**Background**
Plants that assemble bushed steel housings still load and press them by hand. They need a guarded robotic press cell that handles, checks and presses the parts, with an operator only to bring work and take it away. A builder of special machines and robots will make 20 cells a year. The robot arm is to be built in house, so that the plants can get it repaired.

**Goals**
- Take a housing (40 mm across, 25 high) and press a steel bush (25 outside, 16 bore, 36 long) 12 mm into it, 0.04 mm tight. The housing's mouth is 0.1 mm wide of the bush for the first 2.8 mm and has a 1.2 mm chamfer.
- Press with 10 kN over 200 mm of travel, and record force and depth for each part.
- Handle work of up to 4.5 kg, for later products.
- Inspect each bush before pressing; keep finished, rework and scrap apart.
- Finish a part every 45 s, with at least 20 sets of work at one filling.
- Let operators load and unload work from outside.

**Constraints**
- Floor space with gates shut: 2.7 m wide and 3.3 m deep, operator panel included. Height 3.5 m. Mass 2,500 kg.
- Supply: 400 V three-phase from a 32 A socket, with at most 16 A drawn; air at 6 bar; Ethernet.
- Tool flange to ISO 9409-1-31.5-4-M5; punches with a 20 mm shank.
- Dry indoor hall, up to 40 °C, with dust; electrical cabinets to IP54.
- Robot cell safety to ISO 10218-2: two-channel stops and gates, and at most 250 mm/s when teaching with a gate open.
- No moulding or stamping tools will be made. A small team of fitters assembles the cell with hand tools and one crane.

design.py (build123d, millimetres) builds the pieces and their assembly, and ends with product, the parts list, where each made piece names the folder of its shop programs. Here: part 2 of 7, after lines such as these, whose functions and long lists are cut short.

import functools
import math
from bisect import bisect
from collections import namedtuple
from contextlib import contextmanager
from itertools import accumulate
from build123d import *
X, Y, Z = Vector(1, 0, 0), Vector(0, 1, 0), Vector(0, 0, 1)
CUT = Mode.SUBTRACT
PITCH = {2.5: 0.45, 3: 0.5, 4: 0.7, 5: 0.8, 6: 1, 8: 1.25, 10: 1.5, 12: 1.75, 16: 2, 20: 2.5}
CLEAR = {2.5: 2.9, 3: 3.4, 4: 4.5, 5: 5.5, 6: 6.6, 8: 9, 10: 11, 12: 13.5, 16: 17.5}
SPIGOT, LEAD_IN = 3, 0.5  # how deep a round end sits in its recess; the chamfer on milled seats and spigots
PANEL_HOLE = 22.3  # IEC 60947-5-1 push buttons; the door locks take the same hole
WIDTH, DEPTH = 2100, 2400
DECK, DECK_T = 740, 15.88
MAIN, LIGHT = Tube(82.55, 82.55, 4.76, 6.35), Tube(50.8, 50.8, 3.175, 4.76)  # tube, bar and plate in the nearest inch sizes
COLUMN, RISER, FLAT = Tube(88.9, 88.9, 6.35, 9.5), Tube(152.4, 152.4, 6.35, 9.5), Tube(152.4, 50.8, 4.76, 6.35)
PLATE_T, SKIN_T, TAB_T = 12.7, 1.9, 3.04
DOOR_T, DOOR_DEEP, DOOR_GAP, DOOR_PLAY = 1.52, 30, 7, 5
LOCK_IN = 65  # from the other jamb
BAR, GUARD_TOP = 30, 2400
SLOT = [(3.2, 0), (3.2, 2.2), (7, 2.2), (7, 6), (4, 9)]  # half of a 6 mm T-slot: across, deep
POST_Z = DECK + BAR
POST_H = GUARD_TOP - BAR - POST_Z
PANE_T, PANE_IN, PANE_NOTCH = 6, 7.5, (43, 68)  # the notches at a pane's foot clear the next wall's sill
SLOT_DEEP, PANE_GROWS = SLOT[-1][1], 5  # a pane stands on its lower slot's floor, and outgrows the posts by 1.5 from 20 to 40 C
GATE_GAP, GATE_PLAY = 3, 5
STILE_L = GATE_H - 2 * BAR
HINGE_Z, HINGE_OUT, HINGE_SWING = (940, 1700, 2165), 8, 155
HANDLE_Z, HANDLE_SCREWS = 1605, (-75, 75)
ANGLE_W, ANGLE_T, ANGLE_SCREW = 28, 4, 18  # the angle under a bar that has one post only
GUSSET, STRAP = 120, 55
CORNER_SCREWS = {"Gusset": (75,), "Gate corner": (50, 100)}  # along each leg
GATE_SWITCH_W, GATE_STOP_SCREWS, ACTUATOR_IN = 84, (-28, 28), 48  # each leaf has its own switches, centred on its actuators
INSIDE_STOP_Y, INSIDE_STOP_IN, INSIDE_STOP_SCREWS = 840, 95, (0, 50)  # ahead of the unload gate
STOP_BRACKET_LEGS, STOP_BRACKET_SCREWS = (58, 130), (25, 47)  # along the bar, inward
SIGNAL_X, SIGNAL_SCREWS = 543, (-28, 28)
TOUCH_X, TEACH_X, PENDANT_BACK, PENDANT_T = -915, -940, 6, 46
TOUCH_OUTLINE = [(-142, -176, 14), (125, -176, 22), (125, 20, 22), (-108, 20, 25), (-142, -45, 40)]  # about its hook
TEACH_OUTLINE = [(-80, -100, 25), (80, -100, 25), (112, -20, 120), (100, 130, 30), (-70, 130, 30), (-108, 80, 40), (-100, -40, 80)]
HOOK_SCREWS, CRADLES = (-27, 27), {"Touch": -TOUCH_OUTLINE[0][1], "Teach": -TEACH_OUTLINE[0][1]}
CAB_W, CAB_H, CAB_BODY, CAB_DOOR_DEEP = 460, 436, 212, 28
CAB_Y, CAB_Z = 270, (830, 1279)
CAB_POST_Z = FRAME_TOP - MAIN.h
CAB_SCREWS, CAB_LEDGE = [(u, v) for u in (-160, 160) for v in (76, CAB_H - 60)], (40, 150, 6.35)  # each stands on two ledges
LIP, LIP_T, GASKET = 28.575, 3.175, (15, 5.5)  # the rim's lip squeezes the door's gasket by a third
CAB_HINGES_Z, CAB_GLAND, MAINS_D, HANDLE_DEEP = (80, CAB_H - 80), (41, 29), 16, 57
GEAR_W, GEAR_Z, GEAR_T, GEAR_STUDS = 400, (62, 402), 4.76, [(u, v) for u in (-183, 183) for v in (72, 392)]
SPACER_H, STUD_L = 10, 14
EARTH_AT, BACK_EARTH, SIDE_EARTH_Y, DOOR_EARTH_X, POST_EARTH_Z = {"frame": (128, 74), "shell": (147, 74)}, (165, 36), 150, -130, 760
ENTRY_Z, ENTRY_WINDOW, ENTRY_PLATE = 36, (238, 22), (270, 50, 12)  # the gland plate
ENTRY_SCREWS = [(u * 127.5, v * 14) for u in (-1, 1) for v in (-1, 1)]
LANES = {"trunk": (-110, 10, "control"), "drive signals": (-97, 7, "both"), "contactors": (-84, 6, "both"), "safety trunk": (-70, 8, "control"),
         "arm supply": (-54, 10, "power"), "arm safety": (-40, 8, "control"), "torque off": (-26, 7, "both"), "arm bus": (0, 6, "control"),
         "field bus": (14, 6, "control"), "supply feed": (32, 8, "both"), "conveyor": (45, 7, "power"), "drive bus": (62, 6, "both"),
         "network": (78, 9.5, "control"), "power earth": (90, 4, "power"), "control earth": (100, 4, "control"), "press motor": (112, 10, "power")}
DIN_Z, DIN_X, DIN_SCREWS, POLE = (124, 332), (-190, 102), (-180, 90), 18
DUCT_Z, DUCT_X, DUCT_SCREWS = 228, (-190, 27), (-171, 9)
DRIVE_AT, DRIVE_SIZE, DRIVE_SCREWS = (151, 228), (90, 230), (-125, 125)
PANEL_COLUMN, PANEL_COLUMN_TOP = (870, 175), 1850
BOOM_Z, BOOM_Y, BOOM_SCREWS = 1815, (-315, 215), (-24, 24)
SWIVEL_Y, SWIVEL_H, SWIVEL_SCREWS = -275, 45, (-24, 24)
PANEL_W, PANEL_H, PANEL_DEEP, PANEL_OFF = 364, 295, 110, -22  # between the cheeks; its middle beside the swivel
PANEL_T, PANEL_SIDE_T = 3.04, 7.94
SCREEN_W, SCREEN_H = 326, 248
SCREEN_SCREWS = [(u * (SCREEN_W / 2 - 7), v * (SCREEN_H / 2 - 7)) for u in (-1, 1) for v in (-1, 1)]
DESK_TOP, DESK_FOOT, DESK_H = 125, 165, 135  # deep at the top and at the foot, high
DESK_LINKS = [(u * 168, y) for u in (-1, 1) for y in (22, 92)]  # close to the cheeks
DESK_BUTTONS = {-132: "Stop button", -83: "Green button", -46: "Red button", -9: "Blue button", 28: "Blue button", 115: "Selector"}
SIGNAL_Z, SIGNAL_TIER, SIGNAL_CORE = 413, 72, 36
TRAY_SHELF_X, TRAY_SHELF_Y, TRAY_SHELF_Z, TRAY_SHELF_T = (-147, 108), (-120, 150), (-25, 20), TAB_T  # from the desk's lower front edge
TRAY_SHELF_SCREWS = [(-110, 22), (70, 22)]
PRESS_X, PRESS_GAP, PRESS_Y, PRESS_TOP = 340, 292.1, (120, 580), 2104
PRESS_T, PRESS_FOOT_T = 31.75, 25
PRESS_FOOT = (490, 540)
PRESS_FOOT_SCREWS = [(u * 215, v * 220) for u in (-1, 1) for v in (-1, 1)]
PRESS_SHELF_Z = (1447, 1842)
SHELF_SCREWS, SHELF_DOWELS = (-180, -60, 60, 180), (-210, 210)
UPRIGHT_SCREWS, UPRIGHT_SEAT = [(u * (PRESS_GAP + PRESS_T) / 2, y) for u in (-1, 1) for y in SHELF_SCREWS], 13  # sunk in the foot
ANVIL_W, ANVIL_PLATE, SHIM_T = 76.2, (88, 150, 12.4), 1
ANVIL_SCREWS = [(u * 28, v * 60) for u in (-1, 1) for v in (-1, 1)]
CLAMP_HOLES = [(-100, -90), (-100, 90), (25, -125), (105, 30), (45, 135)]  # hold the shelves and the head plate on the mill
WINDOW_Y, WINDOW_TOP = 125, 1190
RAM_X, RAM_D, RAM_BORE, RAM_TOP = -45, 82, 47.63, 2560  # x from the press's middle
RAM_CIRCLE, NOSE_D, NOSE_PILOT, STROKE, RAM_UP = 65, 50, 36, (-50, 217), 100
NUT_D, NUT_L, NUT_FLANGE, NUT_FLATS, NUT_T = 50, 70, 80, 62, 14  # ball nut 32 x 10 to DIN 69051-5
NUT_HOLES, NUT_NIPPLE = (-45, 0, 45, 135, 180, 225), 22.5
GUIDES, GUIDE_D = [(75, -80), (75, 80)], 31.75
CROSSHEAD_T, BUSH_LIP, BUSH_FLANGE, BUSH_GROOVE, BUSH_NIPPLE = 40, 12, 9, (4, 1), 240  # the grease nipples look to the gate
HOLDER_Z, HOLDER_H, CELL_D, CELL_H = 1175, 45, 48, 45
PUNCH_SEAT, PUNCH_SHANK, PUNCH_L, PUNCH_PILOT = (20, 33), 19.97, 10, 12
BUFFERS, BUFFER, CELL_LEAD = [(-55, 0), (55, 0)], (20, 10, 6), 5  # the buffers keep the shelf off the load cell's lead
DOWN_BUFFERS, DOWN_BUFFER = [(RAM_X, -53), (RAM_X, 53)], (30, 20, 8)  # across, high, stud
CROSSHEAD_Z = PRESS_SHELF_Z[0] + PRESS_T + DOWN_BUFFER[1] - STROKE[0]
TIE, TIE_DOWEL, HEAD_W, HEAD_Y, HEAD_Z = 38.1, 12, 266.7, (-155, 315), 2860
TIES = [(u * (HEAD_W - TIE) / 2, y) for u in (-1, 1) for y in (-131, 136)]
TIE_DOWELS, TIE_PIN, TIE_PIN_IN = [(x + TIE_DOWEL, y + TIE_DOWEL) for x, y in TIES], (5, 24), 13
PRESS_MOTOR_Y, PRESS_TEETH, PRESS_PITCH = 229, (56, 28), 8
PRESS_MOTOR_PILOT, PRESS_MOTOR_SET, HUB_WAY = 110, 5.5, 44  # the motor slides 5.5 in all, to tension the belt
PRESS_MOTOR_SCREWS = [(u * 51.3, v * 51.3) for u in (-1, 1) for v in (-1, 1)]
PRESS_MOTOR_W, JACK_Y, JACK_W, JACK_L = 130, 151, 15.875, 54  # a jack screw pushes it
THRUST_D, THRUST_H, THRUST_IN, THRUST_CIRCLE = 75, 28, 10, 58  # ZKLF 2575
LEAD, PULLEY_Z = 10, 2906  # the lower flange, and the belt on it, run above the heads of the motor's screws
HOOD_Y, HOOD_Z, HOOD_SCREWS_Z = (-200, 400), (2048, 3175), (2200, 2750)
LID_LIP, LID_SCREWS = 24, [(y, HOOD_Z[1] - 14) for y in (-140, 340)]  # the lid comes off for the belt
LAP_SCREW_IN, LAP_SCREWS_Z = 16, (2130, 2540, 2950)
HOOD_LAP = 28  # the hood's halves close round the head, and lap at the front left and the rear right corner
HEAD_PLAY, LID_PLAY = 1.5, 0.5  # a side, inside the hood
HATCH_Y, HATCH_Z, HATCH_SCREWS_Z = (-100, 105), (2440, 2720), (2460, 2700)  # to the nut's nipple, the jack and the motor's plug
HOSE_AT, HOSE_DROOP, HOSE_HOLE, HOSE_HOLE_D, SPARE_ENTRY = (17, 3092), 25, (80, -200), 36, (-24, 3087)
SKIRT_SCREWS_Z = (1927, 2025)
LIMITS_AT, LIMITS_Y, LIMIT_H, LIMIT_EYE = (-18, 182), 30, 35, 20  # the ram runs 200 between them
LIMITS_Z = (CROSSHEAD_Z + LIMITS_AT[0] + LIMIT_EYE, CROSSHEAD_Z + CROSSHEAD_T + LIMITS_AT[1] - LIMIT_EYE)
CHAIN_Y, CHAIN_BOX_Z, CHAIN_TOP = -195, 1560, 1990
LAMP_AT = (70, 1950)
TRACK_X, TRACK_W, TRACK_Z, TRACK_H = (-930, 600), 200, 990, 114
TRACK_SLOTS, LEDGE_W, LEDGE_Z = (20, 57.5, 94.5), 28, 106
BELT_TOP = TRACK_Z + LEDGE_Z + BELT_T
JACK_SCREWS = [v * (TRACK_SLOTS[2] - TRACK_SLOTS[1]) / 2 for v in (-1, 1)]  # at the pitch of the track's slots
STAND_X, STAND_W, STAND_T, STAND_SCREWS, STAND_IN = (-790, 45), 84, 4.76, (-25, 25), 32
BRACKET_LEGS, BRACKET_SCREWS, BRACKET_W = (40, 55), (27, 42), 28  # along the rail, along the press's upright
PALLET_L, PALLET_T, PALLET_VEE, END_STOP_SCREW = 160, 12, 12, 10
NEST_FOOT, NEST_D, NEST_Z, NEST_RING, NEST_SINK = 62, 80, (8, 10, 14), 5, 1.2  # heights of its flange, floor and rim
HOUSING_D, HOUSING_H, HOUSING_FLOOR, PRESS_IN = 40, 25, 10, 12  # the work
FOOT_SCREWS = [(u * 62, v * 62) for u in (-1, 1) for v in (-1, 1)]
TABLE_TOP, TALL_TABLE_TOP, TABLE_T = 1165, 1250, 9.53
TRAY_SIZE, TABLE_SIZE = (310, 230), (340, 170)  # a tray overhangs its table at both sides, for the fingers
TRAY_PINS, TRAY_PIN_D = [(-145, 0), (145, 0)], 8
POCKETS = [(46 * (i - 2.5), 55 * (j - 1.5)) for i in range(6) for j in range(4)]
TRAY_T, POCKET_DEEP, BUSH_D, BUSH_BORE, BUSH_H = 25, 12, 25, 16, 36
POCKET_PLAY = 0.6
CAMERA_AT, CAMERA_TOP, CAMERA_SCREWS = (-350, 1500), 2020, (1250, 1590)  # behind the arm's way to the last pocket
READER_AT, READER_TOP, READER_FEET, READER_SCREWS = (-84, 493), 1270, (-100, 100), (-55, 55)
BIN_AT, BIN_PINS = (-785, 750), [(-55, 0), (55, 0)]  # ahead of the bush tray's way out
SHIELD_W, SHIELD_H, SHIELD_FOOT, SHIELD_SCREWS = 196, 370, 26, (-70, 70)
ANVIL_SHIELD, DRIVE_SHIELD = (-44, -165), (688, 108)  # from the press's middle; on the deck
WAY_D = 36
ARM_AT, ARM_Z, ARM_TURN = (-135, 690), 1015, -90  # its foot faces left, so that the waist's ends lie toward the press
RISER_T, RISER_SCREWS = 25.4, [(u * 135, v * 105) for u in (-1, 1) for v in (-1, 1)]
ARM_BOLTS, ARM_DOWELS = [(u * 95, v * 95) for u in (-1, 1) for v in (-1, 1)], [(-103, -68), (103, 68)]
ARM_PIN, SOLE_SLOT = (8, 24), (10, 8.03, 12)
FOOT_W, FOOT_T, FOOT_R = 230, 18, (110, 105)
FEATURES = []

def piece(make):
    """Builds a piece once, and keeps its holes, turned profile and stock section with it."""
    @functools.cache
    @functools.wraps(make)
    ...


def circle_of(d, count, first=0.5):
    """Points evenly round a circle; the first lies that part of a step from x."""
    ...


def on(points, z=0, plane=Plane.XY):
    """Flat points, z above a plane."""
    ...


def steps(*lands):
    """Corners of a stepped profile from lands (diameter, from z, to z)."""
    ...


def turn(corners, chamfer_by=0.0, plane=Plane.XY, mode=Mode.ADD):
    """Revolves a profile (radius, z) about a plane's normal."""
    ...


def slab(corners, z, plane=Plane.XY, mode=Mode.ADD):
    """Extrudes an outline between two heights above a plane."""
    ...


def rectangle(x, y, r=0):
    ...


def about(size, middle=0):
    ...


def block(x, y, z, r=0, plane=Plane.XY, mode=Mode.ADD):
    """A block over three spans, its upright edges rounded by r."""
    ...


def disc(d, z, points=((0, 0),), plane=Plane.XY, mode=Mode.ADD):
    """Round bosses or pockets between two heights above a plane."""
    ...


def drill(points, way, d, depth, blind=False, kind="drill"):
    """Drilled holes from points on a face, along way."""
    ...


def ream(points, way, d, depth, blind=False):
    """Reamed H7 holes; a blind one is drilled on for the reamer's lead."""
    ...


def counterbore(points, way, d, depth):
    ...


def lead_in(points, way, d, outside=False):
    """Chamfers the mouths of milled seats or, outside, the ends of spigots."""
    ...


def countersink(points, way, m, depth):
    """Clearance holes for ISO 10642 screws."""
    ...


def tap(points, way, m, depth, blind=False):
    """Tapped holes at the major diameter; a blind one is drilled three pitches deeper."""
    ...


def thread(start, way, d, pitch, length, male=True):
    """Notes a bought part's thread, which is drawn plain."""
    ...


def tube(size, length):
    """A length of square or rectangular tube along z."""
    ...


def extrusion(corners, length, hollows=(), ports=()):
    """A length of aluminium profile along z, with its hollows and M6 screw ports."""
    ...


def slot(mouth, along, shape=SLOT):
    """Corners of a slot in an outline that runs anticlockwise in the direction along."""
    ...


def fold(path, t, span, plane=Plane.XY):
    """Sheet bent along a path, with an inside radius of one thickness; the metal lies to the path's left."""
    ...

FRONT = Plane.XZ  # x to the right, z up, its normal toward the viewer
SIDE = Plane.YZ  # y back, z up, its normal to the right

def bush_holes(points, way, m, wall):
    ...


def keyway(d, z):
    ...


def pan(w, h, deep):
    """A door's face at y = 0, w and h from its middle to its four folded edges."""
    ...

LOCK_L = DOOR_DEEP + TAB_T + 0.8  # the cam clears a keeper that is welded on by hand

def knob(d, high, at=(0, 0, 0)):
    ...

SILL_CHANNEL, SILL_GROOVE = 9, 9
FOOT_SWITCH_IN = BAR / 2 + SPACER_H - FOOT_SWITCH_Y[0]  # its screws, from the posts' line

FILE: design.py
@piece
def make_sill(length, posts, screws, switches):
    """The posts stand on its outer half, their screws' heads in the channel below, and the panes in its groove; the inner half is screwed to the deck."""
    h = BAR / 2
    corners = [(-BAR, -h), *slot((-h, -h), (1, 0), [(6, 0), (6, SILL_CHANNEL)]), (BAR, -h), (BAR, h - 1), (BAR - 1, h),
               *slot((-h, h), (-1, 0), [SLOT[0], (SLOT[0][0], SILL_GROOVE)]), (1 - BAR, h), (-BAR, h - 1), *slot((-BAR, 0), (0, -1))]
    with BuildPart() as part:
        extrusion(corners, length, [rectangle((-6, 8), (-12, 12)), rectangle((23, 27), (-12, 12))])
        drill([(-h, h, z) for z in posts], -Y, CLEAR[6], BAR)
        drill([(h, h, z) for z in screws], -Y, CLEAR[8], BAR)
        if switches:
            tap([(FOOT_SWITCH_IN - h, h, z + u) for z in switches for u in GATE_STOP_SCREWS], -Y, 5, 15, blind=True)
    return part.part


@piece
def make_pane(bay, boom=None):
    """Between two posts that stand bay apart; all four edges lie in slots."""
    w, h, cut = (bay - BAR) / 2 + PANE_IN, POST_H + SLOT_DEEP - PANE_GROWS, 17
    half = [(w - PANE_NOTCH[1], -SILL_GROOVE), (w - PANE_NOTCH[0], 0, 20), (w, 0), (w, h - cut), (w - cut, h)]
    with BuildPart() as part:
        slab(half + [(-x, *rest) for x, *rest in half[::-1]], about(PANE_T))
        if boom is not None:
            block(about(62, boom), about(84, BOOM_Z - POST_Z + 11), about(PANE_T), 8, mode=CUT)
    return part.part


@piece
def make_gate_pane(width):
    with BuildPart() as part:
        block(about(width - 2 * (BAR - PANE_IN)), (-SLOT_DEEP, STILE_L + SLOT_DEEP - PANE_GROWS), about(PANE_T), 2)
    return part.part


def corner_screws(name):
    return [point for u in CORNER_SCREWS[name] for point in ((u, BAR / 2), (BAR / 2, u))]


@piece
def make_gusset(open_corner):
    """A triangle at the guard's corners, an L at the gates'."""
    tip = 12 if open_corner else 2
    inner = [(GUSSET, BAR - 1, tip), (BAR - 1, BAR - 1, 4), (BAR - 1, GUSSET, tip)] if open_corner else [(GUSSET, 12, tip), (12, GUSSET, tip)]
    with BuildPart() as part:
        slab([(1, 1, 2), (GUSSET, 1, tip), *inner, (1, GUSSET, tip)], (0, TAB_T))
        drill(on(corner_screws("Gate corner" if open_corner else "Gusset")), Z, CLEAR[5], TAB_T)
    return part.part


@piece
def make_corner_strap():
    with BuildPart() as part:
        block(about(BAR - 2), (-14, STRAP + 14), (0, TAB_T), 3)
        drill([(0, 0, 0)], Z, CLEAR[6], TAB_T)
        drill([(0, STRAP, 0)], Z, CLEAR[5], TAB_T)
    return part.part


@piece
def make_angle():
    """Stands on a post's face, z = 0, under a bar whose underside is y = 0."""
    with BuildPart() as part:
        slab([(0, 0), (0, ANGLE_W), (-ANGLE_T, ANGLE_W), (-ANGLE_T, ANGLE_T, 2), (-ANGLE_W, ANGLE_T), (-ANGLE_W, 0)], about(ANGLE_W), SIDE)
        drill([(0, -ANGLE_SCREW, 0)], Z, CLEAR[5], ANGLE_T)
        drill([(0, 0, BAR / 2)], -Y, CLEAR[5], ANGLE_T)
    return part.part


@piece
def make_stop_bracket():
    """On a bar whose face is y = 0; the inside stop sits on its face x = 0"""
    with BuildPart() as part:
        fold([(0, STOP_BRACKET_LEGS[1]), (0, 0), (STOP_BRACKET_LEGS[0], 0)], STAND_T, (-BAR / 2, INSIDE_STOP_SCREWS[1] + BAR / 2))
        drill([(u, 0, 0) for u in STOP_BRACKET_SCREWS], Y, CLEAR[5], STAND_T)
        tap([(0, INSIDE_STOP_IN, v) for v in INSIDE_STOP_SCREWS], X, 5, STAND_T)
    return part.part


HINGE_SCREW = (BAR + GATE_GAP) / 2


@piece
def make_hinge_leaf(fixed):
    side = -1 if fixed else 1
    with BuildPart() as part:
        block(sorted((side * 7.4, side * BAR)), about(48), (-HINGE_OUT, 0), 4, FRONT)
        for z in ((-24, -12.1), (12.1, 24)) if fixed else ((-12, 12),):
            disc(14, z)
            block(sorted((0, side * 12)), (0, 6), z)
        disc(6 if fixed else 6.1, (-13, 13), mode=Mode.ADD if fixed else CUT)
        drill([(side * HINGE_SCREW, 0, 0)], Y, CLEAR[5], HINGE_OUT)
    return part.part


@piece
def make_handle_plate():
    with BuildPart() as part:
        block((-BAR / 2, 26), about(235), (0, TAB_T), 4)
        drill([(0, v, 0) for v in HANDLE_SCREWS], Z, CLEAR[5], TAB_T)
    return part.part


@piece
def make_handle():
    with BuildPart() as part:
        slab([(-97, 0), (-62, 0), (-62, 24, 8), (62, 24, 8), (62, 0), (97, 0), (97, 42, 18), (-97, 42, 18)], (15, 43), SIDE)
        for v in HANDLE_SCREWS:
            block((-8, 20), about(16, v), (0, 5), 3)
        drill([(0, v, 0) for v in HANDLE_SCREWS], Z, CLEAR[5], 5)
    return part.part


def slot_box(x, y, deep, screws, grip):
    block(x, y, (0, deep), 3)
    chamfer(edges().group_by(Axis.Z)[-1], 1.5)
    drill(on(screws), Z, CLEAR[5], grip)
    if deep > grip:
        counterbore(on(screws, grip), Z, 10, deep - grip)


@piece
def make_slot_box(x, y, deep, screws, grip=8):
    """A bought unit in a plain housing, screwed on through its back."""
    with BuildPart() as part:
        slot_box(x, y, deep, screws, grip)
    return part.part


@piece
def make_patch(x, y, high, r=3):
    """A glass, label plate or lens of a bought unit."""
    with BuildPart() as part:
        block(x, y, (0, high), r)
    return part.part


@piece
def make_camera():
    with BuildPart() as part:
        slot_box(about(104), (CAMERA_SCREWS[0] - 25, CAMERA_SCREWS[1] + 25), 55, [(0, z) for z in CAMERA_SCREWS], 8)
        block(about(36), about(150, sum(CAMERA_SCREWS) / 2), (55, 69), 16)
    return part.part


def keys(columns, rows, pitch, at):
    """A foil with a field of raised keys about at."""
    block(about(columns * pitch[0] + 2, at[0]), about(rows * pitch[1] + 2, at[1]), (at[2], at[2] + 0.8), 2)
    with Locations(at), Locations((0, 0, 0.8)), GridLocations(*pitch, columns, rows):
        Box(pitch[0] - 3, pitch[1] - 3, 1.6, align=(Align.CENTER, Align.CENTER, Align.MIN))


@piece
def make_keypad():
    with BuildPart() as part:
        keys(3, 5, (16, 15), (0, 0, 0))
    return part.part


@piece
def make_cradle(drop):
    """Hangs from a bar at y = 0; a pendant stands on its shelf, behind the lip."""
    reach = 2 * TAB_T + PENDANT_BACK + PENDANT_T + 4
    with BuildPart() as part:
        fold([(14, 0), (-drop - TAB_T, 0), (-drop - TAB_T, reach), (12 - drop, reach)][::-1], TAB_T, about(76), SIDE)
        drill([(u, 0, 0) for u in HOOK_SCREWS], Z, CLEAR[5], TAB_T)
    return part.part


@piece
def make_pendant(touch):
    """About the front of its cradle's screws, z toward the viewer."""
    top = PENDANT_BACK + PENDANT_T
    with BuildPart() as part:
        slab(TOUCH_OUTLINE if touch else TEACH_OUTLINE, (PENDANT_BACK, top))
        fillet(part.edges().group_by(Axis.Z)[-1], 9)
        strap = [(-135, -40), (-160, -75, 40), (-160, -150, 20), (-138, -165), (-138, -152), (-151, -143, 8), (-151, -78, 30),
                 (-135, -56)] if touch else \
                [(-96, 92), (-133, 60, 50), (-131, -55, 50), (-76, -92), (-76, -80), (-122, -50, 40), (-124, 56, 40), (-96, 80)]
        slab(strap, (PENDANT_BACK + 4, top - 14))
        for columns, pitch, at in ((1, (13, 19), (-102, -86)), (1, (13, 19), (96, -86))) if touch else ((7, (15, 17), (-6, -28)), (1, (15, 17), (72, 0))):
            keys(columns, 6, pitch, (*at, top))
    return part.part


@piece
def make_signal_pole():
    """With the tower's base, the core of its lamp stack and its cap."""
    top = SIGNAL_Z + 3 * SIGNAL_TIER
    with BuildPart() as part:
        block(about(76), about(BAR), (0, 8), 6)
        turn(steps((0, 8), (34, 8, 100), (22, 100, 295), (58, 295, SIGNAL_Z - 5), (54, SIGNAL_Z - 5, SIGNAL_Z), (SIGNAL_CORE, SIGNAL_Z, top),
                   (58, top, top + 61), (54, top + 61, top + 66), (0, top + 66)), 1.5)
        drill([(u, 0, 0) for u in SIGNAL_SCREWS], Z, CLEAR[5], 8)
    return part.part


@piece
def make_signal_lens():
    with BuildPart() as part:
        turn(steps((58, 0, SIGNAL_TIER - 5), (54, SIGNAL_TIER - 5, SIGNAL_TIER), (SIGNAL_CORE, SIGNAL_TIER, 0)), 1.5)
    return part.part


# ================================================================ side cabinets
CAB_TOP = CAB_Z[1] + CAB_H
POST_BUSHES_Z = [POST_EARTH_Z] + [z + v for z in CAB_Z for _, v in CAB_SCREWS[:2]]
FRAME_EARTHS = [(-WIDTH / 2 - LIGHT.w, CAB_Y + u, POST_EARTH_Z) for u, _ in CAB_SCREWS[::2]]  # for the power and the control cabinet
CAB_IN, CAB_DEEP = CAB_W - 2 * SKIN_T, CAB_BODY + LOCK_L - 0.1  # the lock's cam turns behind the rim
CAB_HINGE_Y = -CAB_BODY - LIP_T
RIMS = {"Rim rail": CAB_W - 2 * LIP, "Rim stile": CAB_H - 2 * LIP}


@piece
def make_cabinet_post():
    with BuildPart() as part:
        tube(LIGHT, CAB_TOP - CAB_POST_Z)
        bush_holes([(-LIGHT.w / 2, 0, z - CAB_POST_Z) for z in POST_BUSHES_Z], X, 6, LIGHT.wall)
    return part.part


@piece
def make_cabinet_ledge():
    wide, out, t = CAB_LEDGE
    with BuildPart() as part:
        slab([(0, -wide / 2), (0, wide / 2), (-out, wide / 2, 8), (-out, -wide / 2, 8)], (0, t))
    return part.part


def hinge_screws(side):
    """Where the hinges are screwed to a cabinet's side (1) and to its door's edge (-1)."""
    return [(-CAB_W / 2, CAB_HINGE_Y + side * HINGE_SCREW, z) for z in CAB_HINGES_Z]


@piece
def make_cabinet_shell(power):
    """Back and sides; the back's outside is y = 0."""
    w = CAB_W / 2
    with BuildPart() as part:
        fold([(w, -CAB_BODY), (w, 0), (-w, 0), (-w, -CAB_BODY)], SKIN_T, (0, CAB_H))
        drill(on(CAB_SCREWS, 0, FRONT), -Y, CLEAR[6], SKIN_T)
        block(about(ENTRY_WINDOW[0]), about(ENTRY_WINDOW[1], ENTRY_Z), (0, SKIN_T), 4, FRONT, CUT)
        drill([(u, 0, ENTRY_Z + v) for u, v in ENTRY_SCREWS], -Y, CLEAR[5], SKIN_T)
        bush_holes(hinge_screws(1), X, 5, SKIN_T)
        if power:
            drill([(-w, -CAB_GLAND[0], CAB_GLAND[1])], X, 32.4, SKIN_T)
            drill([(-w, -HANDLE_DEEP, DIN_Z[0])], X, PANEL_HOLE, SKIN_T)
    return part.part


@piece
def make_rim(length):
    """Mitred angle along z: the leg along x closes the cabinet's front, and the leg along y is the lip that the door shuts on."""
    with BuildPart() as part:
        FEATURES.append(dict(kind="stock", section=dict(type="angle", w=LIP, h=LIP, wall=LIP_T), length=length, mitre=45))
        slab([(0, 0), (LIP, -LIP), (LIP, length + LIP), (0, length)], (-LIP, 0), FRONT)
        block((LIP_T, LIP), (LIP_T, LIP), (-LIP, length + LIP), mode=CUT)
    return part.part


@piece
def make_cabinet_door():
    """A pan as large as the cabinet, which covers the rim's lip; its face is y = 0."""
    with BuildPart() as part:
        pan(CAB_W / 2, CAB_H / 2, CAB_DOOR_DEEP)
        drill([(CAB_W / 2 - LOCK_IN, 0, 0)], Y, PANEL_HOLE, DOOR_T)
        bush_holes([(x, y + CAB_DEEP, z - CAB_H / 2) for x, y, z in hinge_screws(-1)], X, 5, DOOR_T)
    return part.part


@piece
def make_door_gasket():
    wide, t = GASKET
    with BuildPart() as part:
        for grow, mode in ((wide, Mode.ADD), (-wide, CUT)):
            block(*(about(side + LIP_T + grow) for side in RIMS.values()), (0, t), 4, mode=mode)
    return part.part


@piece
def make_weld_stud():
    with BuildPart() as part:
        turn(steps((0, 0), (12, 0, SPACER_H), (5, SPACER_H, SPACER_H + STUD_L), (0, SPACER_H + STUD_L)), 0.6)
        thread((0, 0, SPACER_H), Z, 5, PITCH[5], STUD_L)
    return part.part


@piece
def make_gland_plate(cabinet):
    """Split frame with a rubber insert for each lead, which seals it and takes its pull; drawn as one piece"""
    wide, high, t = ENTRY_PLATE
    with BuildPart() as part:
        block(about(wide), about(high), (0, t), 6)
        for u, d, enters in LANES.values():
            if enters in (cabinet, "both"):
                drill([(u, 0, 0)], Z, d, t)
        tap(on(ENTRY_SCREWS), Z, 5, t)
    return part.part


@piece
def make_switch_handle(reach):
    """Works the main switch from outside, through a shaft that reaches its side."""
    with BuildPart() as part:
        turn([*steps((0, -reach), (8, -reach, -18), (22, -18, 0), (64, 0, 6)), (18, 8), (18, 14), (0, 14)])
        block(about(50), about(10), (14, 30), 3)
        thread((0, 0, 0), -Z, 22, 1.5, 18)
    return part.part


@piece
def make_cabinet_end():
    with BuildPart() as part:
        slab([(-CAB_IN / 2, -CAB_BODY), (CAB_IN / 2, -CAB_BODY), (CAB_IN / 2, -SKIN_T, 1.1 * SKIN_T), (-CAB_IN / 2, -SKIN_T, 1.1 * SKIN_T)], (0, TAB_T))
    return part.part


def gear_plate_screws():
    return [(u, z) for z in DIN_Z for u in DIN_SCREWS] + [(u, DUCT_Z) for u in DUCT_SCREWS]


@piece
def make_gear_plate():
    with BuildPart() as part:
        block(about(GEAR_W), GEAR_Z, (0, GEAR_T), 5)
        drill(on(GEAR_STUDS, GEAR_T), -Z, CLEAR[6], GEAR_T)
        tap(on(gear_plate_screws() + [(DRIVE_AT[0], DRIVE_AT[1] + v) for v in DRIVE_SCREWS], GEAR_T), -Z, 4, GEAR_T)
        tap(on(EARTH_AT.values(), GEAR_T), -Z, 5, GEAR_T)
    return part.part


@piece
def make_din_rail():
    """EN 60715, 35 x 7.5."""
    half = [(13.5, 0), (13.5, 6.5), (17.5, 6.5), (17.5, 7.5), (12.5, 7.5), (12.5, 1)]
    with BuildPart() as part:
        slab(half + [(-u, v) for u, v in half[::-1]], DIN_X, SIDE)
        drill([(u, 0, 0) for u in DIN_SCREWS], Z, CLEAR[4], 1)
    return part.part


@piece
def make_duct():
    with BuildPart() as part:
        block(DUCT_X, about(40), (0, 60))
        block(DUCT_X, about(37), (1.5, 60), mode=CUT)
        for k in range(math.ceil(DUCT_X[0] / POLE), math.ceil(DUCT_X[1] / POLE)):
            block(about(8, k * POLE), about(42), (12, 60), mode=CUT)
        drill([(u, 0, 0) for u in DUCT_SCREWS], Z, CLEAR[4], 1.5)
    return part.part


@piece
def make_rail_unit(wide, high, deep):
    """A device that snaps on the mounting rail, with a terminal step above and below."""
    h, step = high / 2, 0.65 * deep
    hook = [(16.5, 7.5), (16.5, 22), (17.5, 22), (17.5, 6.5), (17, 6.5), (17, 6), (18, 3), (19, 3), (19, 22), (20.5, 22), (20.5, 4)]
    half = hook + [(h, 4), (h, step), (h - 14, step), (h - 14, deep)]
    with BuildPart() as part:
        slab(half + [(-v, z) for v, z in half[::-1]], about(wide), SIDE)
    return part.part


@piece
def make_servo_drive():
    with BuildPart() as part:
        block(*map(about, DRIVE_SIZE), (0, 170), 3)
        block(about(DRIVE_SIZE[0]), about(268), (0, 3), 3)
        for k in range(5):
            block(about(6, 16 * (k - 2)), about(200), (166, 170), mode=CUT)
        drill([(0, v, 0) for v in DRIVE_SCREWS], Z, CLEAR[4], 3)
    return part.part


# ================================================================ posts and tables
ON_FOOT = DECK + PLATE_T
RISER_L, TABLE_POST_L, TALL_POST_L = ARM_Z - DECK - 2 * RISER_T, TABLE_TOP - TABLE_T - ON_FOOT, TALL_TABLE_TOP - TABLE_T - ON_FOOT


@piece
def make_post_foot():
    with BuildPart() as part:
        block(about(160), about(160), (0, PLATE_T), 8)
        disc(WAY_D, (0, PLATE_T), mode=CUT)
        drill(on(FOOT_SCREWS, PLATE_T), -Z, CLEAR[8], PLATE_T)
    return part.part


@piece
def make_table_top():
    with BuildPart() as part:
        block(*map(about, TABLE_SIZE), (0, TABLE_T), 8)
        ream(on(TRAY_PINS, TABLE_T), -Z, TRAY_PIN_D, TABLE_T)
    return part.part


@piece
def make_bin_plate():
    with BuildPart() as part:
        block(about(140), about(140), (0, TABLE_T), 8)
        ream(on(BIN_PINS, TABLE_T), -Z, TRAY_PIN_D, TABLE_T)
    return part.part


@piece
def make_reader_foot():
    with BuildPart() as part:
        block(about(236), about(64), (0, PLATE_T), 8)
        drill([(u, 0, PLATE_T) for u in READER_FEET], -Z, CLEAR[8], PLATE_T)
    return part.part


@piece
def make_reader_cap():
    with BuildPart() as part:
        block(about(160), about(58), (0, TAB_T), 8)
    return part.part


@piece
def make_riser_foot():
    with BuildPart() as part:
        block(about(310), about(260), (0, RISER_T), 8)
        drill(on(RISER_SCREWS, RISER_T), -Z, CLEAR[12], RISER_T)
    return part.part


@piece
def make_riser_top():
    with BuildPart() as part:
        block(about(FOOT_W + 10), about(FOOT_W + 10), (0, RISER_T), 22)
        tap(on(ARM_BOLTS, RISER_T), -Z, 12, RISER_T)
        ream(on(ARM_DOWELS, RISER_T), -Z, ARM_PIN[0], RISER_T)
    return part.part


@piece
def make_camera_post():
    with BuildPart() as part:
        tube(COLUMN, CAMERA_TOP - ON_FOOT)
        tap([(0, -COLUMN.h / 2, z - ON_FOOT) for z in CAMERA_SCREWS], Y, 5, COLUMN.wall)
    return part.part


READER_Z = BELT_TOP + PALLET_T + 35  # level with the pallet's data carrier, which passes 17 in front of it


@piece
def make_reader_post():
    with BuildPart() as part:
        tube(FLAT, READER_TOP - TAB_T - ON_FOOT)
        tap([(u, -FLAT.h / 2, READER_Z - ON_FOOT) for u in READER_SCREWS], Y, 5, FLAT.wall)
    return part.part


@piece
def make_tray(holds):
    """For work of that diameter; it lies on two pins, and is lifted off to be filled."""
    with BuildPart() as part:
        block(*map(about, TRAY_SIZE), (0, TRAY_T), 12)
        disc(holds + POCKET_PLAY, (TRAY_T - POCKET_DEEP, TRAY_T), POCKETS, mode=CUT)
        drill(on(TRAY_PINS, TRAY_T), -Z, TRAY_PIN_D + 0.3, TRAY_T)
    return part.part


@piece
def make_work_bush():
    with BuildPart() as part:
        turn(steps((BUSH_D, 0, BUSH_H), (BUSH_BORE + 2, BUSH_H), (BUSH_BORE, BUSH_H - 1, 0)))
    return part.part


@piece
def make_work_housing():
    """The arm starts the bush in its mouth; it goes home 0.04 tight, with some 8 kN."""
    tight = HOUSING_FLOOR + PRESS_IN + 0.2
    with BuildPart() as part:
        turn(steps((0, 0), (HOUSING_D, 0, HOUSING_H), (BUSH_D + 0.1, HOUSING_H, tight), (BUSH_D - 0.04, tight, HOUSING_FLOOR), (0, HOUSING_FLOOR)), 1.2)
    return part.part


@piece
def make_bin():
    with BuildPart() as part:
        block(about(140), about(150), (0, 125), 10)
        block(about(134), about(144), (3, 125), 7, mode=CUT)
        drill(on(BIN_PINS), Z, TRAY_PIN_D + 1, 3)
    return part.part


# ================================================================ control panel
@piece
def make_panel_column():
    with BuildPart() as part:
        tube(COLUMN, PANEL_COLUMN_TOP - ON_FOOT)
        bush_holes([(-COLUMN.w / 2, v, BOOM_Z - ON_FOOT) for v in BOOM_SCREWS], X, 12, COLUMN.wall)
    return part.part


@piece
def make_boom():
    """Along z from its front end; y is up. Its screws clamp through welded sleeves."""
    at = SWIVEL_Y - BOOM_Y[0]
    with BuildPart() as part:
        tube(LIGHT, BOOM_Y[1] - BOOM_Y[0])
        bush_holes([(-LIGHT.w / 2, 0, PANEL_COLUMN[1] + v - BOOM_Y[0]) for v in BOOM_SCREWS], X, 12, LIGHT.w)
        bush_holes([(0, LIGHT.h / 2, at + v) for v in SWIVEL_SCREWS], -Y, 6, LIGHT.h)
        drill([(0, LIGHT.h / 2, at)], -Y, 22, LIGHT.h)
    return part.part


@piece
def make_tube_plug():
    inside = LIGHT.w - 2 * LIGHT.wall
    with BuildPart() as part:
        block(about(LIGHT.w), about(LIGHT.h), (0, 4), LIGHT.r)
        block(about(inside + 0.04), about(inside + 0.04), (-10, 0), LIGHT.r - LIGHT.wall)
        block(about(inside - 4), about(inside - 4), (-10, 1), 1, mode=CUT)
    return part.part


@piece
def make_swivel(fixed):
    """Hollow friction coupling, standing on the panel."""
    with BuildPart() as part:
        if fixed:
            turn(steps((72, 20.1, SWIVEL_H), (22, SWIVEL_H, 6), (34, 6, 20.1)), 2)
            tap([(0, v, SWIVEL_H) for v in SWIVEL_SCREWS], -Z, 6, 18)
        else:
            turn(steps((96, 0, 20), (34.1, 20, 5.9), (22, 5.9, 0)), 2)
            tap([(u, 0, 0) for u in SWIVEL_SCREWS], Z, 6, 17)
    return part.part


DESK_LINK_Y, DESK_GAP = 55, SPACER_H
PANEL_GROMMET = (22, 18.5, DESK_GAP + 2 * PANEL_T)


@piece
def make_panel_wrap():
    """Top, front and bottom, about the middle of the top front edge."""
    swivel = (-PANEL_OFF, PANEL_DEEP / 2)
    with BuildPart() as part:
        fold([(PANEL_DEEP, 0), (0, 0), (0, -PANEL_H), (PANEL_DEEP, -PANEL_H)], PANEL_T, about(PANEL_W), SIDE)
        block(about(SCREEN_W - 30), about(SCREEN_H - 30, -PANEL_H / 2), (-PANEL_T, 0), 4, FRONT, CUT)
        drill([(u, 0, v - PANEL_H / 2) for u, v in SCREEN_SCREWS], Y, CLEAR[4], PANEL_T)
        drill([(*swivel, 0)], -Z, 22, PANEL_T)
        drill([(swivel[0] + u, swivel[1], 0) for u in SWIVEL_SCREWS], -Z, CLEAR[6], PANEL_T)
        drill([(0, DESK_LINK_Y, -PANEL_H)], Z, 22, PANEL_T)
        drill(on(DESK_LINKS, -PANEL_H), Z, CLEAR[5], PANEL_T)
    return part.part


@piece
def make_panel_yoke():
    """Under the top, from cheek to cheek: it takes a lean on the panel to the swivel"""
    with BuildPart() as part:
        block(about(PANEL_W), (7, PANEL_DEEP - 1), (0, PANEL_SIDE_T), 2)
        drill([(-PANEL_OFF, PANEL_DEEP / 2, 0)], Z, 22, PANEL_SIDE_T)
        drill([(u - PANEL_OFF, PANEL_DEEP / 2, 0) for u in SWIVEL_SCREWS], Z, CLEAR[6], PANEL_SIDE_T)
    return part.part


def desk_face():
    return Plane((0, -(DESK_TOP + DESK_FOOT) / 2, -DESK_H / 2), X, Vector(0, -DESK_H, DESK_FOOT - DESK_TOP))

@piece
def make_desk_wrap():
    """About the middle of its top rear edge."""
    face, link = desk_face(), DESK_LINK_Y - PANEL_DEEP
    with BuildPart() as part:
        fold([(0, 0), (-DESK_TOP, 0), (-DESK_FOOT, -DESK_H), (0, -DESK_H)], PANEL_T, about(PANEL_W), SIDE)
        drill(on([(u, 0) for u in DESK_BUTTONS], 0, face), -face.z_dir, PANEL_HOLE, PANEL_T)
        drill([(0, link, 0)], -Z, 22, PANEL_T)
        drill([(u, v - PANEL_DEEP, 0) for u, v in DESK_LINKS], -Z, CLEAR[5], PANEL_T)
        drill([(u, v - DESK_FOOT, -DESK_H) for u, v in TRAY_SHELF_SCREWS], Z, CLEAR[5], PANEL_T)
    return part.part


def back_screws(high):
    return (-25, 25 - high)


@piece
def make_panel_cheek(desk):
    """An end plate, lying flat: x is the depth from its rear edge, y the height."""
    high = DESK_H if desk else PANEL_H
    front = [(-DESK_TOP - 4, 4, 16), (-DESK_FOOT - 9, -high - 4, 10)] if desk else [(-PANEL_DEEP - 6, 4, 12), (-PANEL_DEEP - 6, -high - 4, 12)]
    with BuildPart() as part:
        slab([(0, 4, 2), *front, (0, -high - 4, 2)], (0, PANEL_SIDE_T))
        tap([(0, v, PANEL_SIDE_T / 2) for v in back_screws(high)], -X, 4, 10, blind=True)
    return part.part


@piece
def make_panel_back(high):
    with BuildPart() as part:
        block(about(PANEL_W + 2 * PANEL_SIDE_T + 4), (-high, 0), (0, SKIN_T), 3)
        drill([(u * (PANEL_W + PANEL_SIDE_T) / 2, v, 0) for u in (-1, 1) for v in back_screws(high)], Z, CLEAR[4], SKIN_T)
    return part.part


@piece
def make_screen():
    with BuildPart() as part:
        block(about(SCREEN_W), about(SCREEN_H), (0, 6), 5)
        block(about(SCREEN_W - 34), about(SCREEN_H - 34), (-45, 0), 4)
        drill(on(SCREEN_SCREWS), Z, CLEAR[4], 6)
        keys(8, 1, (28, 24), (-26, -92, 6))
        knob(32, 8, (124, 90, 6))
    return part.part


@piece
def make_desk_plate():
    with BuildPart() as part:
        block(about(338), (-36, 48), (0, DOOR_T), 3)
        drill([(u, 0, 0) for u in DESK_BUTTONS], Z, PANEL_HOLE, DOOR_T)
    return part.part


@piece
def make_button(head):
    """A 22 mm control with its contact block; z = 0 is the panel's face."""
    top = {"flush": [(14.5, 0), (14.5, 10), (11.5, 10), (11.5, 12, 1.5), (0, 12)], "mushroom": [(14.5, 0), (14.5, 16), (20, 19), (20, 32, 8), (0, 32)],
           "selector": [(24, 0), (24, 4), (16, 6), (16, 12), (0, 12)]}[head]
    with BuildPart() as part:
        turn([(0, -45), (9.5, -45), (9.5, -18), (11, -18), (11, 0), *top])
        if head == "selector":
            block(about(40), about(9), (12, 26), 3)
        thread((0, 0, 0), -Z, 22, 1.5, 18)
    return part.part


@piece
def make_keyboard_shelf():
    with BuildPart() as part:
        (front, back), (floor, lip) = TRAY_SHELF_Y, TRAY_SHELF_Z
        fold([(back, 0), (0, 0), (0, floor), (front, floor), (front, lip)], TRAY_SHELF_T, TRAY_SHELF_X, SIDE)
        drill(on(TRAY_SHELF_SCREWS), -Z, CLEAR[5], TRAY_SHELF_T)
    return part.part


# ================================================================ press, about its middle
PRESS_Z = DECK + PRESS_FOOT_T
PRESS_DEEP = PRESS_Y[1] - PRESS_Y[0]
TIE_Z = PRESS_SHELF_Z[1] + PRESS_T
RAM_Z = CROSSHEAD_Z + CROSSHEAD_T - SPIGOT
CELL_Z = HOLDER_Z + HOLDER_H - SPIGOT
NOSE_Z = CELL_Z + CELL_H
GUIDE_Z = PRESS_SHELF_Z[0] + PRESS_T - 4
ANVIL_Z = PRESS_Z + SHIM_T + ANVIL_PLATE[2]
# What runs in it, outside, long, play once pressed in. The lower shelf guides; the upper one steadies the ram, and the rods keep it from turning.
BUSHES = {"Nose bush": (NOSE_D, 60, PRESS_T, 0.1), "Ram bush": (RAM_D, 96, PRESS_T, 0.22), "Guide bush": (GUIDE_D, 40, CROSSHEAD_T, 0.2)}


@piece
def make_press_foot():
    """Its top is ground for the uprights and the anvil."""
    with BuildPart() as part:
        block(about(PRESS_FOOT[0]), about(PRESS_FOOT[1]), (0, PRESS_FOOT_T), 10)
        disc(HOSE_HOLE_D + 4, (0, PRESS_FOOT_T), [HOSE_HOLE], mode=CUT)
        drill(on(PRESS_FOOT_SCREWS + UPRIGHT_SCREWS), Z, CLEAR[12], PRESS_FOOT_T)
        counterbore(on(UPRIGHT_SCREWS), Z, 20, UPRIGHT_SEAT)
        tap([(RAM_X + u, v, PRESS_FOOT_T) for u, v in ANVIL_SCREWS], -Z, 8, PRESS_FOOT_T)
        tap([(ANVIL_SHIELD[0] + u, ANVIL_SHIELD[1] - SHIELD_FOOT, PRESS_FOOT_T) for u in SHIELD_SCREWS], -Z, 8, PRESS_FOOT_T)
    return part.part


@piece
def make_upright(left):
    """Lying flat, its right face up: x is the depth, y the height above the floor. The dowels are set out from its milled foot edge."""
    middles = [z + PRESS_T / 2 for z in PRESS_SHELF_Z]
    with BuildPart() as part:
        block(about(PRESS_DEEP), (PRESS_Z, PRESS_TOP), (0, PRESS_T))
        block(about(2 * WINDOW_Y), (TRACK_Z - 3, WINDOW_TOP), (0, PRESS_T), 20, mode=CUT)
        drill([(y, z, PRESS_T) for y in SHELF_SCREWS for z in middles], -Z, CLEAR[12], PRESS_T)
        ream([(y, z, PRESS_T) for y in SHELF_DOWELS for z in middles], -Z, 10, PRESS_T)
        tap([(y, PRESS_Z, PRESS_T / 2) for y in SHELF_SCREWS], Y, 12, 32, blind=True)
        tap([(v * (TRACK_W / 2 + BRACKET_SCREWS[1]), TRACK_Z + TRACK_SLOTS[0], 0 if left else PRESS_T) for v in (-1, 1)], Z if left else -Z, 5, 12, blind=True)
        if left:
            tap([(LIMITS_Y, z, PRESS_T) for z in LIMITS_Z], -Z, 5, 12, blind=True)
            tap([(*LAMP_AT, 0)], Z, 5, 12, blind=True)
        else:
            tap([(CHAIN_Y, z, PRESS_T) for z in (CHAIN_BOX_Z, CHAIN_TOP - 15)], -Z, 5, 12, blind=True)
    return part.part


@piece
def make_press_shelf(upper):
    with BuildPart() as part:
        block(about(PRESS_GAP), about(PRESS_DEEP), (0, PRESS_T))
        disc(seat := BUSHES["Ram bush" if upper else "Nose bush"][1], (0, PRESS_T), [(RAM_X, 0)], mode=CUT)
        lead_in([(RAM_X, 0, PRESS_T)], -Z, seat)
        disc(HOSE_HOLE_D, (0, PRESS_T), [HOSE_HOLE], mode=CUT)
        disc(GUIDE_D + 0.03, (0 if upper else PRESS_T - 4, PRESS_T), GUIDES, mode=CUT)
        lead_in(on(GUIDES, PRESS_T), -Z, GUIDE_D + 0.03)
        drill(on(CLAMP_HOLES, PRESS_T), -Z, CLEAR[6], PRESS_T)
        drill(on(TIES if upper else GUIDES, PRESS_T), -Z, CLEAR[16 if upper else 12], PRESS_T)
        if upper:
            ream(on(TIE_DOWELS, PRESS_T), -Z, TIE_PIN[0], TIE_PIN_IN, blind=True)
        for side in (-1, 1):
            tap([(side * PRESS_GAP / 2, y, PRESS_T / 2) for y in SHELF_SCREWS], X * -side, 12, 22, blind=True)
            ream([(side * PRESS_GAP / 2, y, PRESS_T / 2) for y in SHELF_DOWELS], X * -side, 10, 20, blind=True)
    return part.part


@piece
def make_bush(runs_on, outside, length, play):
    """Flanged bronze bush with a grease groove; its flange stands on z = 0. It is bored larger by its interference, which closes it as much."""
    tight = round(0.02 + outside / 1300, 2)
    bore, flange, (low, high) = runs_on + play + tight, outside + BUSH_FLANGE, about(BUSH_GROOVE[0], BUSH_LIP / 2)
    with BuildPart() as part:
        turn(steps((outside + tight, -length, 0), (flange, 0, BUSH_LIP), (bore, BUSH_LIP, -length)), 0.6)
        disc(bore + 2 * BUSH_GROOVE[1], (low, high), mode=CUT)
        tap([(flange / 2, 0, BUSH_LIP / 2)], -X, 6, (flange - bore) / 2 + 0.5)
    return part.part


@piece
def make_nipple():
    """DIN 71412 A M6."""
    with BuildPart() as part:
        turn([*steps((0, -5.5), (6, -5.5, 3), (4.5, 3, 5.5)), (3.25, 7), (2.2, 9.5), (0, 9.5)])
        slab(circle_of(7 / math.cos(math.pi / 6), 6), (0, 3))
        thread((0, 0, 0), -Z, 6, 1, 5.5)
    return part.part


@piece
def make_pull_dowel(d, length):
    """ISO 8735, m6, with a thread for drawing it."""
    with BuildPart() as part:
        turn(steps((0, 0), (d + 0.015, 0, length), (0, length)), 0.1 * d)
        tap([(0, 0, length)], -Z, 6, 10)
    return part.part


def bar_stock(length, **section):
    FEATURES.append(dict(kind="stock", section=section, length=length))


@piece
def make_guide_rod():
    with BuildPart() as part:
        bar_stock(TIE_Z - GUIDE_Z, type="round", d=GUIDE_D)
        disc(GUIDE_D, (0, TIE_Z - GUIDE_Z))
        tap([(0, 0, 0)], Z, 12, 26, blind=True)
    return part.part


def nut_screws():
    return [(RAM_CIRCLE / 2 * math.cos(a), RAM_CIRCLE / 2 * math.sin(a)) for a in map(math.radians, NUT_HOLES)]


@piece
def make_ram():
    """Tube whose outside, ends and seat for the nut are ground true to each other; the ball screw runs inside it."""
    length, seat = RAM_TOP - RAM_Z, RAM_TOP - RAM_Z - NUT_L - 2
    with BuildPart() as part:
        bar_stock(length, type="tube", d=82.55, wall=17.462)
        turn(steps((RAM_D, 0, length), (NUT_D + 0.03, length, seat), (NUT_D - 0.5, seat), (RAM_BORE, seat - 0.55, 0)))
        tap(on(circle_of(RAM_CIRCLE, 6)), Z, 6, 20, blind=True)
        tap(on(nut_screws(), length), -Z, 8, 16, blind=True)
    return part.part


SCALE_SCREWS = [(-97, -12), (-97, 12)]


@piece
def make_crosshead():
    with BuildPart() as part:
        slab([(-108, -45, 15), (55, -112, 30), (104, -112, 25), (104, 112, 25), (55, 112, 30), (-108, 45, 15)], (0, CROSSHEAD_T))
        disc(BUSHES["Guide bush"][1], (0, CROSSHEAD_T), GUIDES, mode=CUT)
        disc(RAM_D + 0.04, (CROSSHEAD_T - SPIGOT, CROSSHEAD_T), [(RAM_X, 0)], mode=CUT)
        disc(NOSE_D + 0.04, (0, SPIGOT), [(RAM_X, 0)], mode=CUT)
        lead_in(on(GUIDES, CROSSHEAD_T), -Z, BUSHES["Guide bush"][1])
        lead_in([(RAM_X, 0, CROSSHEAD_T)], -Z, RAM_D + 0.04)
        lead_in([(RAM_X, 0, 0)], Z, NOSE_D + 0.04)
        drill([(RAM_X, 0, CROSSHEAD_T)], -Z, CLEAR[16], CROSSHEAD_T)
        drill([(RAM_X + u, v, CROSSHEAD_T) for u, v in circle_of(RAM_CIRCLE, 6)], -Z, CLEAR[6], CROSSHEAD_T)
        counterbore([(RAM_X + u, v, 0) for u, v in circle_of(RAM_CIRCLE, 6)], Z, 11, 9)
        tap(on(SCALE_SCREWS, CROSSHEAD_T), -Z, 5, 12, blind=True)
        tap(on(DOWN_BUFFERS), Z, DOWN_BUFFER[2], 13, blind=True)
    return part.part


@piece
def make_ram_nose():
    length = CROSSHEAD_Z + SPIGOT - NOSE_Z
    with BuildPart() as part:
        turn(steps((0, -SPIGOT), (NOSE_PILOT - 0.03, -SPIGOT, 0), (NOSE_D, 0, length), (0, length)), 1)
        tap([(0, 0, -SPIGOT)], Z, 16, 28, blind=True)
        tap([(0, 0, length)], -Z, 16, 30, blind=True)
    return part.part


@piece
def make_load_cell():
    floor = CELL_H - SPIGOT - 0.5
    with BuildPart() as part:
        turn(steps((0, 0), (CELL_D, 0, CELL_H), (NOSE_PILOT, CELL_H, floor), (16, floor, CELL_H + 20), (0, CELL_H + 20)), 0.6)
        tap([(0, 0, 0)], Z, 12, 24)
        thread((0, 0, floor), Z, 16, 2, CELL_H + 20 - floor)
    return part.part


@piece
def make_tool_holder():
    with BuildPart() as part:
        block(about(150), about(56), (0, HOLDER_H), 6)
        disc(PUNCH_SEAT[0], (0, PUNCH_SEAT[1]), mode=CUT)
        lead_in([(0, 0, 0)], Z, PUNCH_SEAT[0])
        disc(CELL_D + 0.04, (HOLDER_H - SPIGOT, HOLDER_H), mode=CUT)
        lead_in([(0, 0, HOLDER_H)], -Z, CELL_D + 0.04)
        drill([(0, 0, 0)], Z, CLEAR[12], HOLDER_H)
        tap([(0, -28, 10)], Y, 6, 19)
        tap(on(BUFFERS, HOLDER_H), -Z, 6, 12, blind=True)
    return part.part


@piece
def make_buffer(d, high, m):
    with BuildPart() as part:
        turn(steps((0, -10), (m, -10, 0), (d, 0, high), (0, high)), 0.5)
        thread((0, 0, 0), -Z, m, PITCH[m], 10)
    return part.part


@piece
def make_punch():
    """Its pilot enters the bush first, and sets it upright on the ram's axis."""
    pilot, end = (BUSH_BORE - 0.1) / 2, -PUNCH_L - PUNCH_PILOT
    with BuildPart() as part:
        turn([(0, end), (pilot - 2, end), (pilot, end + 5), (pilot, -PUNCH_L, LEAD_IN), (BUSH_D / 2 - 0.5, -PUNCH_L), (BUSH_D / 2 - 0.5, -5, 1), *steps((30, -5, 0)),
              (PUNCH_SHANK / 2, 0, LEAD_IN), *steps((PUNCH_SHANK, 19), (0, 19))], 0.6)
    return part.part


@piece
def make_anvil():
    """Both ends are ground."""
    length = BELT_TOP - NEST_SINK - ANVIL_Z
    with BuildPart() as part:
        bar_stock(length, type="rect", w=ANVIL_W, h=ANVIL_W)
        block(about(ANVIL_W), about(ANVIL_W), (0, length))
        tap([(0, 0, 0)], Z, 12, 26, blind=True)
    return part.part


@piece
def make_anvil_plate():
    """Ground, and screwed down from above, so that the anvil comes out with the press in place"""
    wide, deep, t = ANVIL_PLATE
    with BuildPart() as part:
        block(about(wide), about(deep), (0, t), 6)
        drill(on(ANVIL_SCREWS), Z, CLEAR[8], t)
        countersink([(0, 0, 0)], Z, 12, t)
    return part.part


@piece
def make_anvil_shim():
    """Laminated: layers of 0.05 are peeled off until the nest clears the anvil by its sink"""
    with BuildPart() as part:
        block(about(ANVIL_PLATE[0]), about(ANVIL_PLATE[1]), (0, SHIM_T), 6)
        drill(on(ANVIL_SCREWS), Z, CLEAR[8], SHIM_T)
    return part.part


@piece
def make_tie_bar():
    """The four are ground to length together; their dowels set the head plate over the ram."""
    length = HEAD_Z - TIE_Z
    with BuildPart() as part:
        bar_stock(length, type="rect", w=TIE, h=TIE)
        block(about(TIE), about(TIE), (0, length))
        for z, way, play in ((0, Z, 0.03), (length, -Z, 0)):
            tap([(0, 0, z)], way, 16, 32, blind=True)
            ream([(TIE_DOWEL, TIE_DOWEL, z)], way, TIE_PIN[0] + play, TIE_PIN_IN, blind=True)
        for side in (-1, 1):
            tap([(side * TIE / 2, 0, z - TIE_Z) for z in HOOD_SCREWS_Z + HATCH_SCREWS_Z * (side > 0)], X * -side, 5, 11, blind=True)
        tap([(0, -TIE / 2, z - TIE_Z) for z in SKIRT_SCREWS_Z], Y, 5, 11, blind=True)
    return part.part


@piece
def make_jack_block():
    """For the press's belt and the conveyor's. Along z; the jack screw, threaded to its head, runs along y."""
    with BuildPart() as part:
        bar_stock(JACK_L, type="rect", w=JACK_W, h=JACK_W)
        block(about(JACK_W), about(JACK_W), (0, JACK_L))
        drill([(JACK_W / 2, 0, JACK_L / 2 + u) for u in JACK_SCREWS], -X, CLEAR[5], JACK_W)
        tap([(0, -JACK_W / 2, JACK_L / 2)], Y, 8, JACK_W)
    return part.part


@piece
def make_head_plate():
    motor = (RAM_X, PRESS_MOTOR_Y)
    with BuildPart() as part:
        block(about(HEAD_W - 2 * HEAD_PLAY), HEAD_Y, (0, PRESS_T))
        disc(THRUST_D + 0.03, (0, THRUST_IN), [(RAM_X, 0)], mode=CUT)
        disc(HUB_WAY, (0, PRESS_T), [(RAM_X, 0)], mode=CUT)
        disc(PRESS_MOTOR_PILOT + PRESS_MOTOR_SET, (0, PRESS_T), [motor], mode=CUT)
        lead_in([(RAM_X, 0, 0)], Z, THRUST_D + 0.03)
        lead_in(on([motor]), Z, PRESS_MOTOR_PILOT + PRESS_MOTOR_SET)
        drill(on(CLAMP_HOLES), Z, CLEAR[6], PRESS_T)
        drill(on(TIES), Z, CLEAR[16], PRESS_T)
        ream(on(TIE_DOWELS), Z, TIE_PIN[0] + 0.03, TIE_PIN_IN, blind=True)
        tap([(RAM_X + u, JACK_Y, 0) for u in JACK_SCREWS], Z, 5, 14, blind=True)
        drill([(motor[0] + u, motor[1] + v, 0) for u, v in PRESS_MOTOR_SCREWS], Z, 8 + PRESS_MOTOR_SET, PRESS_T)
        tap([(RAM_X + u, v, THRUST_IN) for u, v in circle_of(THRUST_CIRCLE, 4)], Z, 6, PRESS_T - THRUST_IN)
    return part.part


THRUST_Z = HEAD_Z + THRUST_IN - THRUST_H
PULLEY_H = 40
KEY_Z = PULLEY_Z + PULLEY_H / 2


@piece
def make_thrust_ring(inner):
    with BuildPart() as part:
        turn(steps((40, 0, THRUST_H), (25, THRUST_H, 0)) if inner else steps((THRUST_D, 0, THRUST_H), (40.4, THRUST_H, 0)), 0.5)
        if not inner:
            drill(on(circle_of(THRUST_CIRCLE, 4)), Z, CLEAR[6], THRUST_H)
    return part.part


@piece
def make_ball_screw():
    top = PULLEY_Z + PULLEY_H - 1
    with BuildPart() as part:
        turn(steps((0, RAM_TOP - 140), (32, RAM_TOP - 140, THRUST_Z), (25, THRUST_Z, top), (20, top, top + 18), (0, top + 18)), 0.8)
        keyway(25, KEY_Z)
        thread((0, 0, top), Z, 20, 1.5, 18)
    return part.part


@piece
def make_ball_nut():
    way = Vector(1, 0).rotate(Axis.Z, NUT_NIPPLE)
    with BuildPart() as part:
        turn(steps((NUT_D, -NUT_L, 0), (NUT_FLANGE, 0, NUT_T), (32.1, NUT_T, -NUT_L)), 0.8)
        for side in (-1, 1):
            block(about(NUT_FLANGE), about(20, side * (NUT_FLATS / 2 + 10)), (0, NUT_T), mode=CUT)
        drill(on(nut_screws()), Z, CLEAR[8], NUT_T)
        tap([way * NUT_FLANGE / 2 + Z * NUT_T / 2], -way, 6, 8)
    return part.part


@piece
def make_press_pulley(teeth, bore, hub, flanged):
    """8M timing pulley; its hub reaches down to the shoulder that it is clamped on."""
    with BuildPart() as part:
        toothed(teeth, PRESS_PITCH, (0, PULLEY_H))
        for z in ((0, 3), (PULLEY_H - 3, PULLEY_H)) * flanged:
            disc(2 * tip_radius(teeth, PRESS_PITCH) + 8, z)
        disc(38, (-hub, 0))
        disc(bore + 0.02, (-hub, PULLEY_H), mode=CUT)
        block((0, bore / 2 + 3.3), about(8.02), (-hub, PULLEY_H), mode=CUT)
    return part.part


@piece
def make_press_motor():
    with BuildPart() as part:
        block(about(PRESS_MOTOR_W), about(PRESS_MOTOR_W), (-16, 0), 8)
        slab([(u * 60, v * 60, 24) for u, v in ((-1, -1), (1, -1), (1, 1), (-1, 1))], (-215, -16))
        disc(100, (-255, -215))
        block((55, 85), about(50), (-205, -160), 4)
        disc(PRESS_MOTOR_PILOT, (0, 3.5))
        disc(30.2, (-60, 3.5), mode=CUT)
        tap(on(PRESS_MOTOR_SCREWS), -Z, 8, 16)
    return part.part


@piece
def make_press_motor_shaft():
    shoulder, top = PULLEY_Z - HEAD_Z - 5, PULLEY_Z + PULLEY_H - HEAD_Z - 1
    with BuildPart() as part:
        turn(steps((0, -59.8), (30, -59.8, shoulder), (24, shoulder, top), (0, top)), 0.6)
        keyway(24, KEY_Z - HEAD_Z)
        tap([(0, 0, top)], -Z, 8, 19)
    return part.part


HOOD_X = HEAD_W / 2 + SKIN_T
VENT_AT = (45, 2682)


def hood_screws(side):
    return [(side * HOOD_X, y, z) for _, y in TIES[:2] for z in HOOD_SCREWS_Z]


def hatch_screws():
    return [(y, z) for _, y in TIES[:2] for z in HATCH_SCREWS_Z]


def lid_screws(side, x=HOOD_X):
    return [(side * x, y, z) for y, z in LID_SCREWS]


def lap_screws(side, x=HOOD_X):
    return [(side * x, HOOD_Y[side > 0] - side * LAP_SCREW_IN, z) for z in LAP_SCREWS_Z]


def hood_half(side):
    """A side, the front or the back, and a lap that lies inside the other half's side; the lap ends under the lid's lip."""
    start, end = HOOD_Y[::-side]
    lap = -side * (HOOD_X - SKIN_T)
    fold([(lap + side * 2 * SKIN_T, end), (side * HOOD_X, end), (side * HOOD_X, start)], SKIN_T, HOOD_Z)
    fold([(lap, end + side * HOOD_LAP), (lap, end), (0, end)], SKIN_T, (HOOD_Z[0], HOOD_Z[1] - LID_LIP - 4))
    bush_holes(lap_screws(-side, HOOD_X - SKIN_T), X * side, 5, SKIN_T)
    drill(hood_screws(side) + lid_screws(side) + lap_screws(side), X * -side, CLEAR[5], SKIN_T)
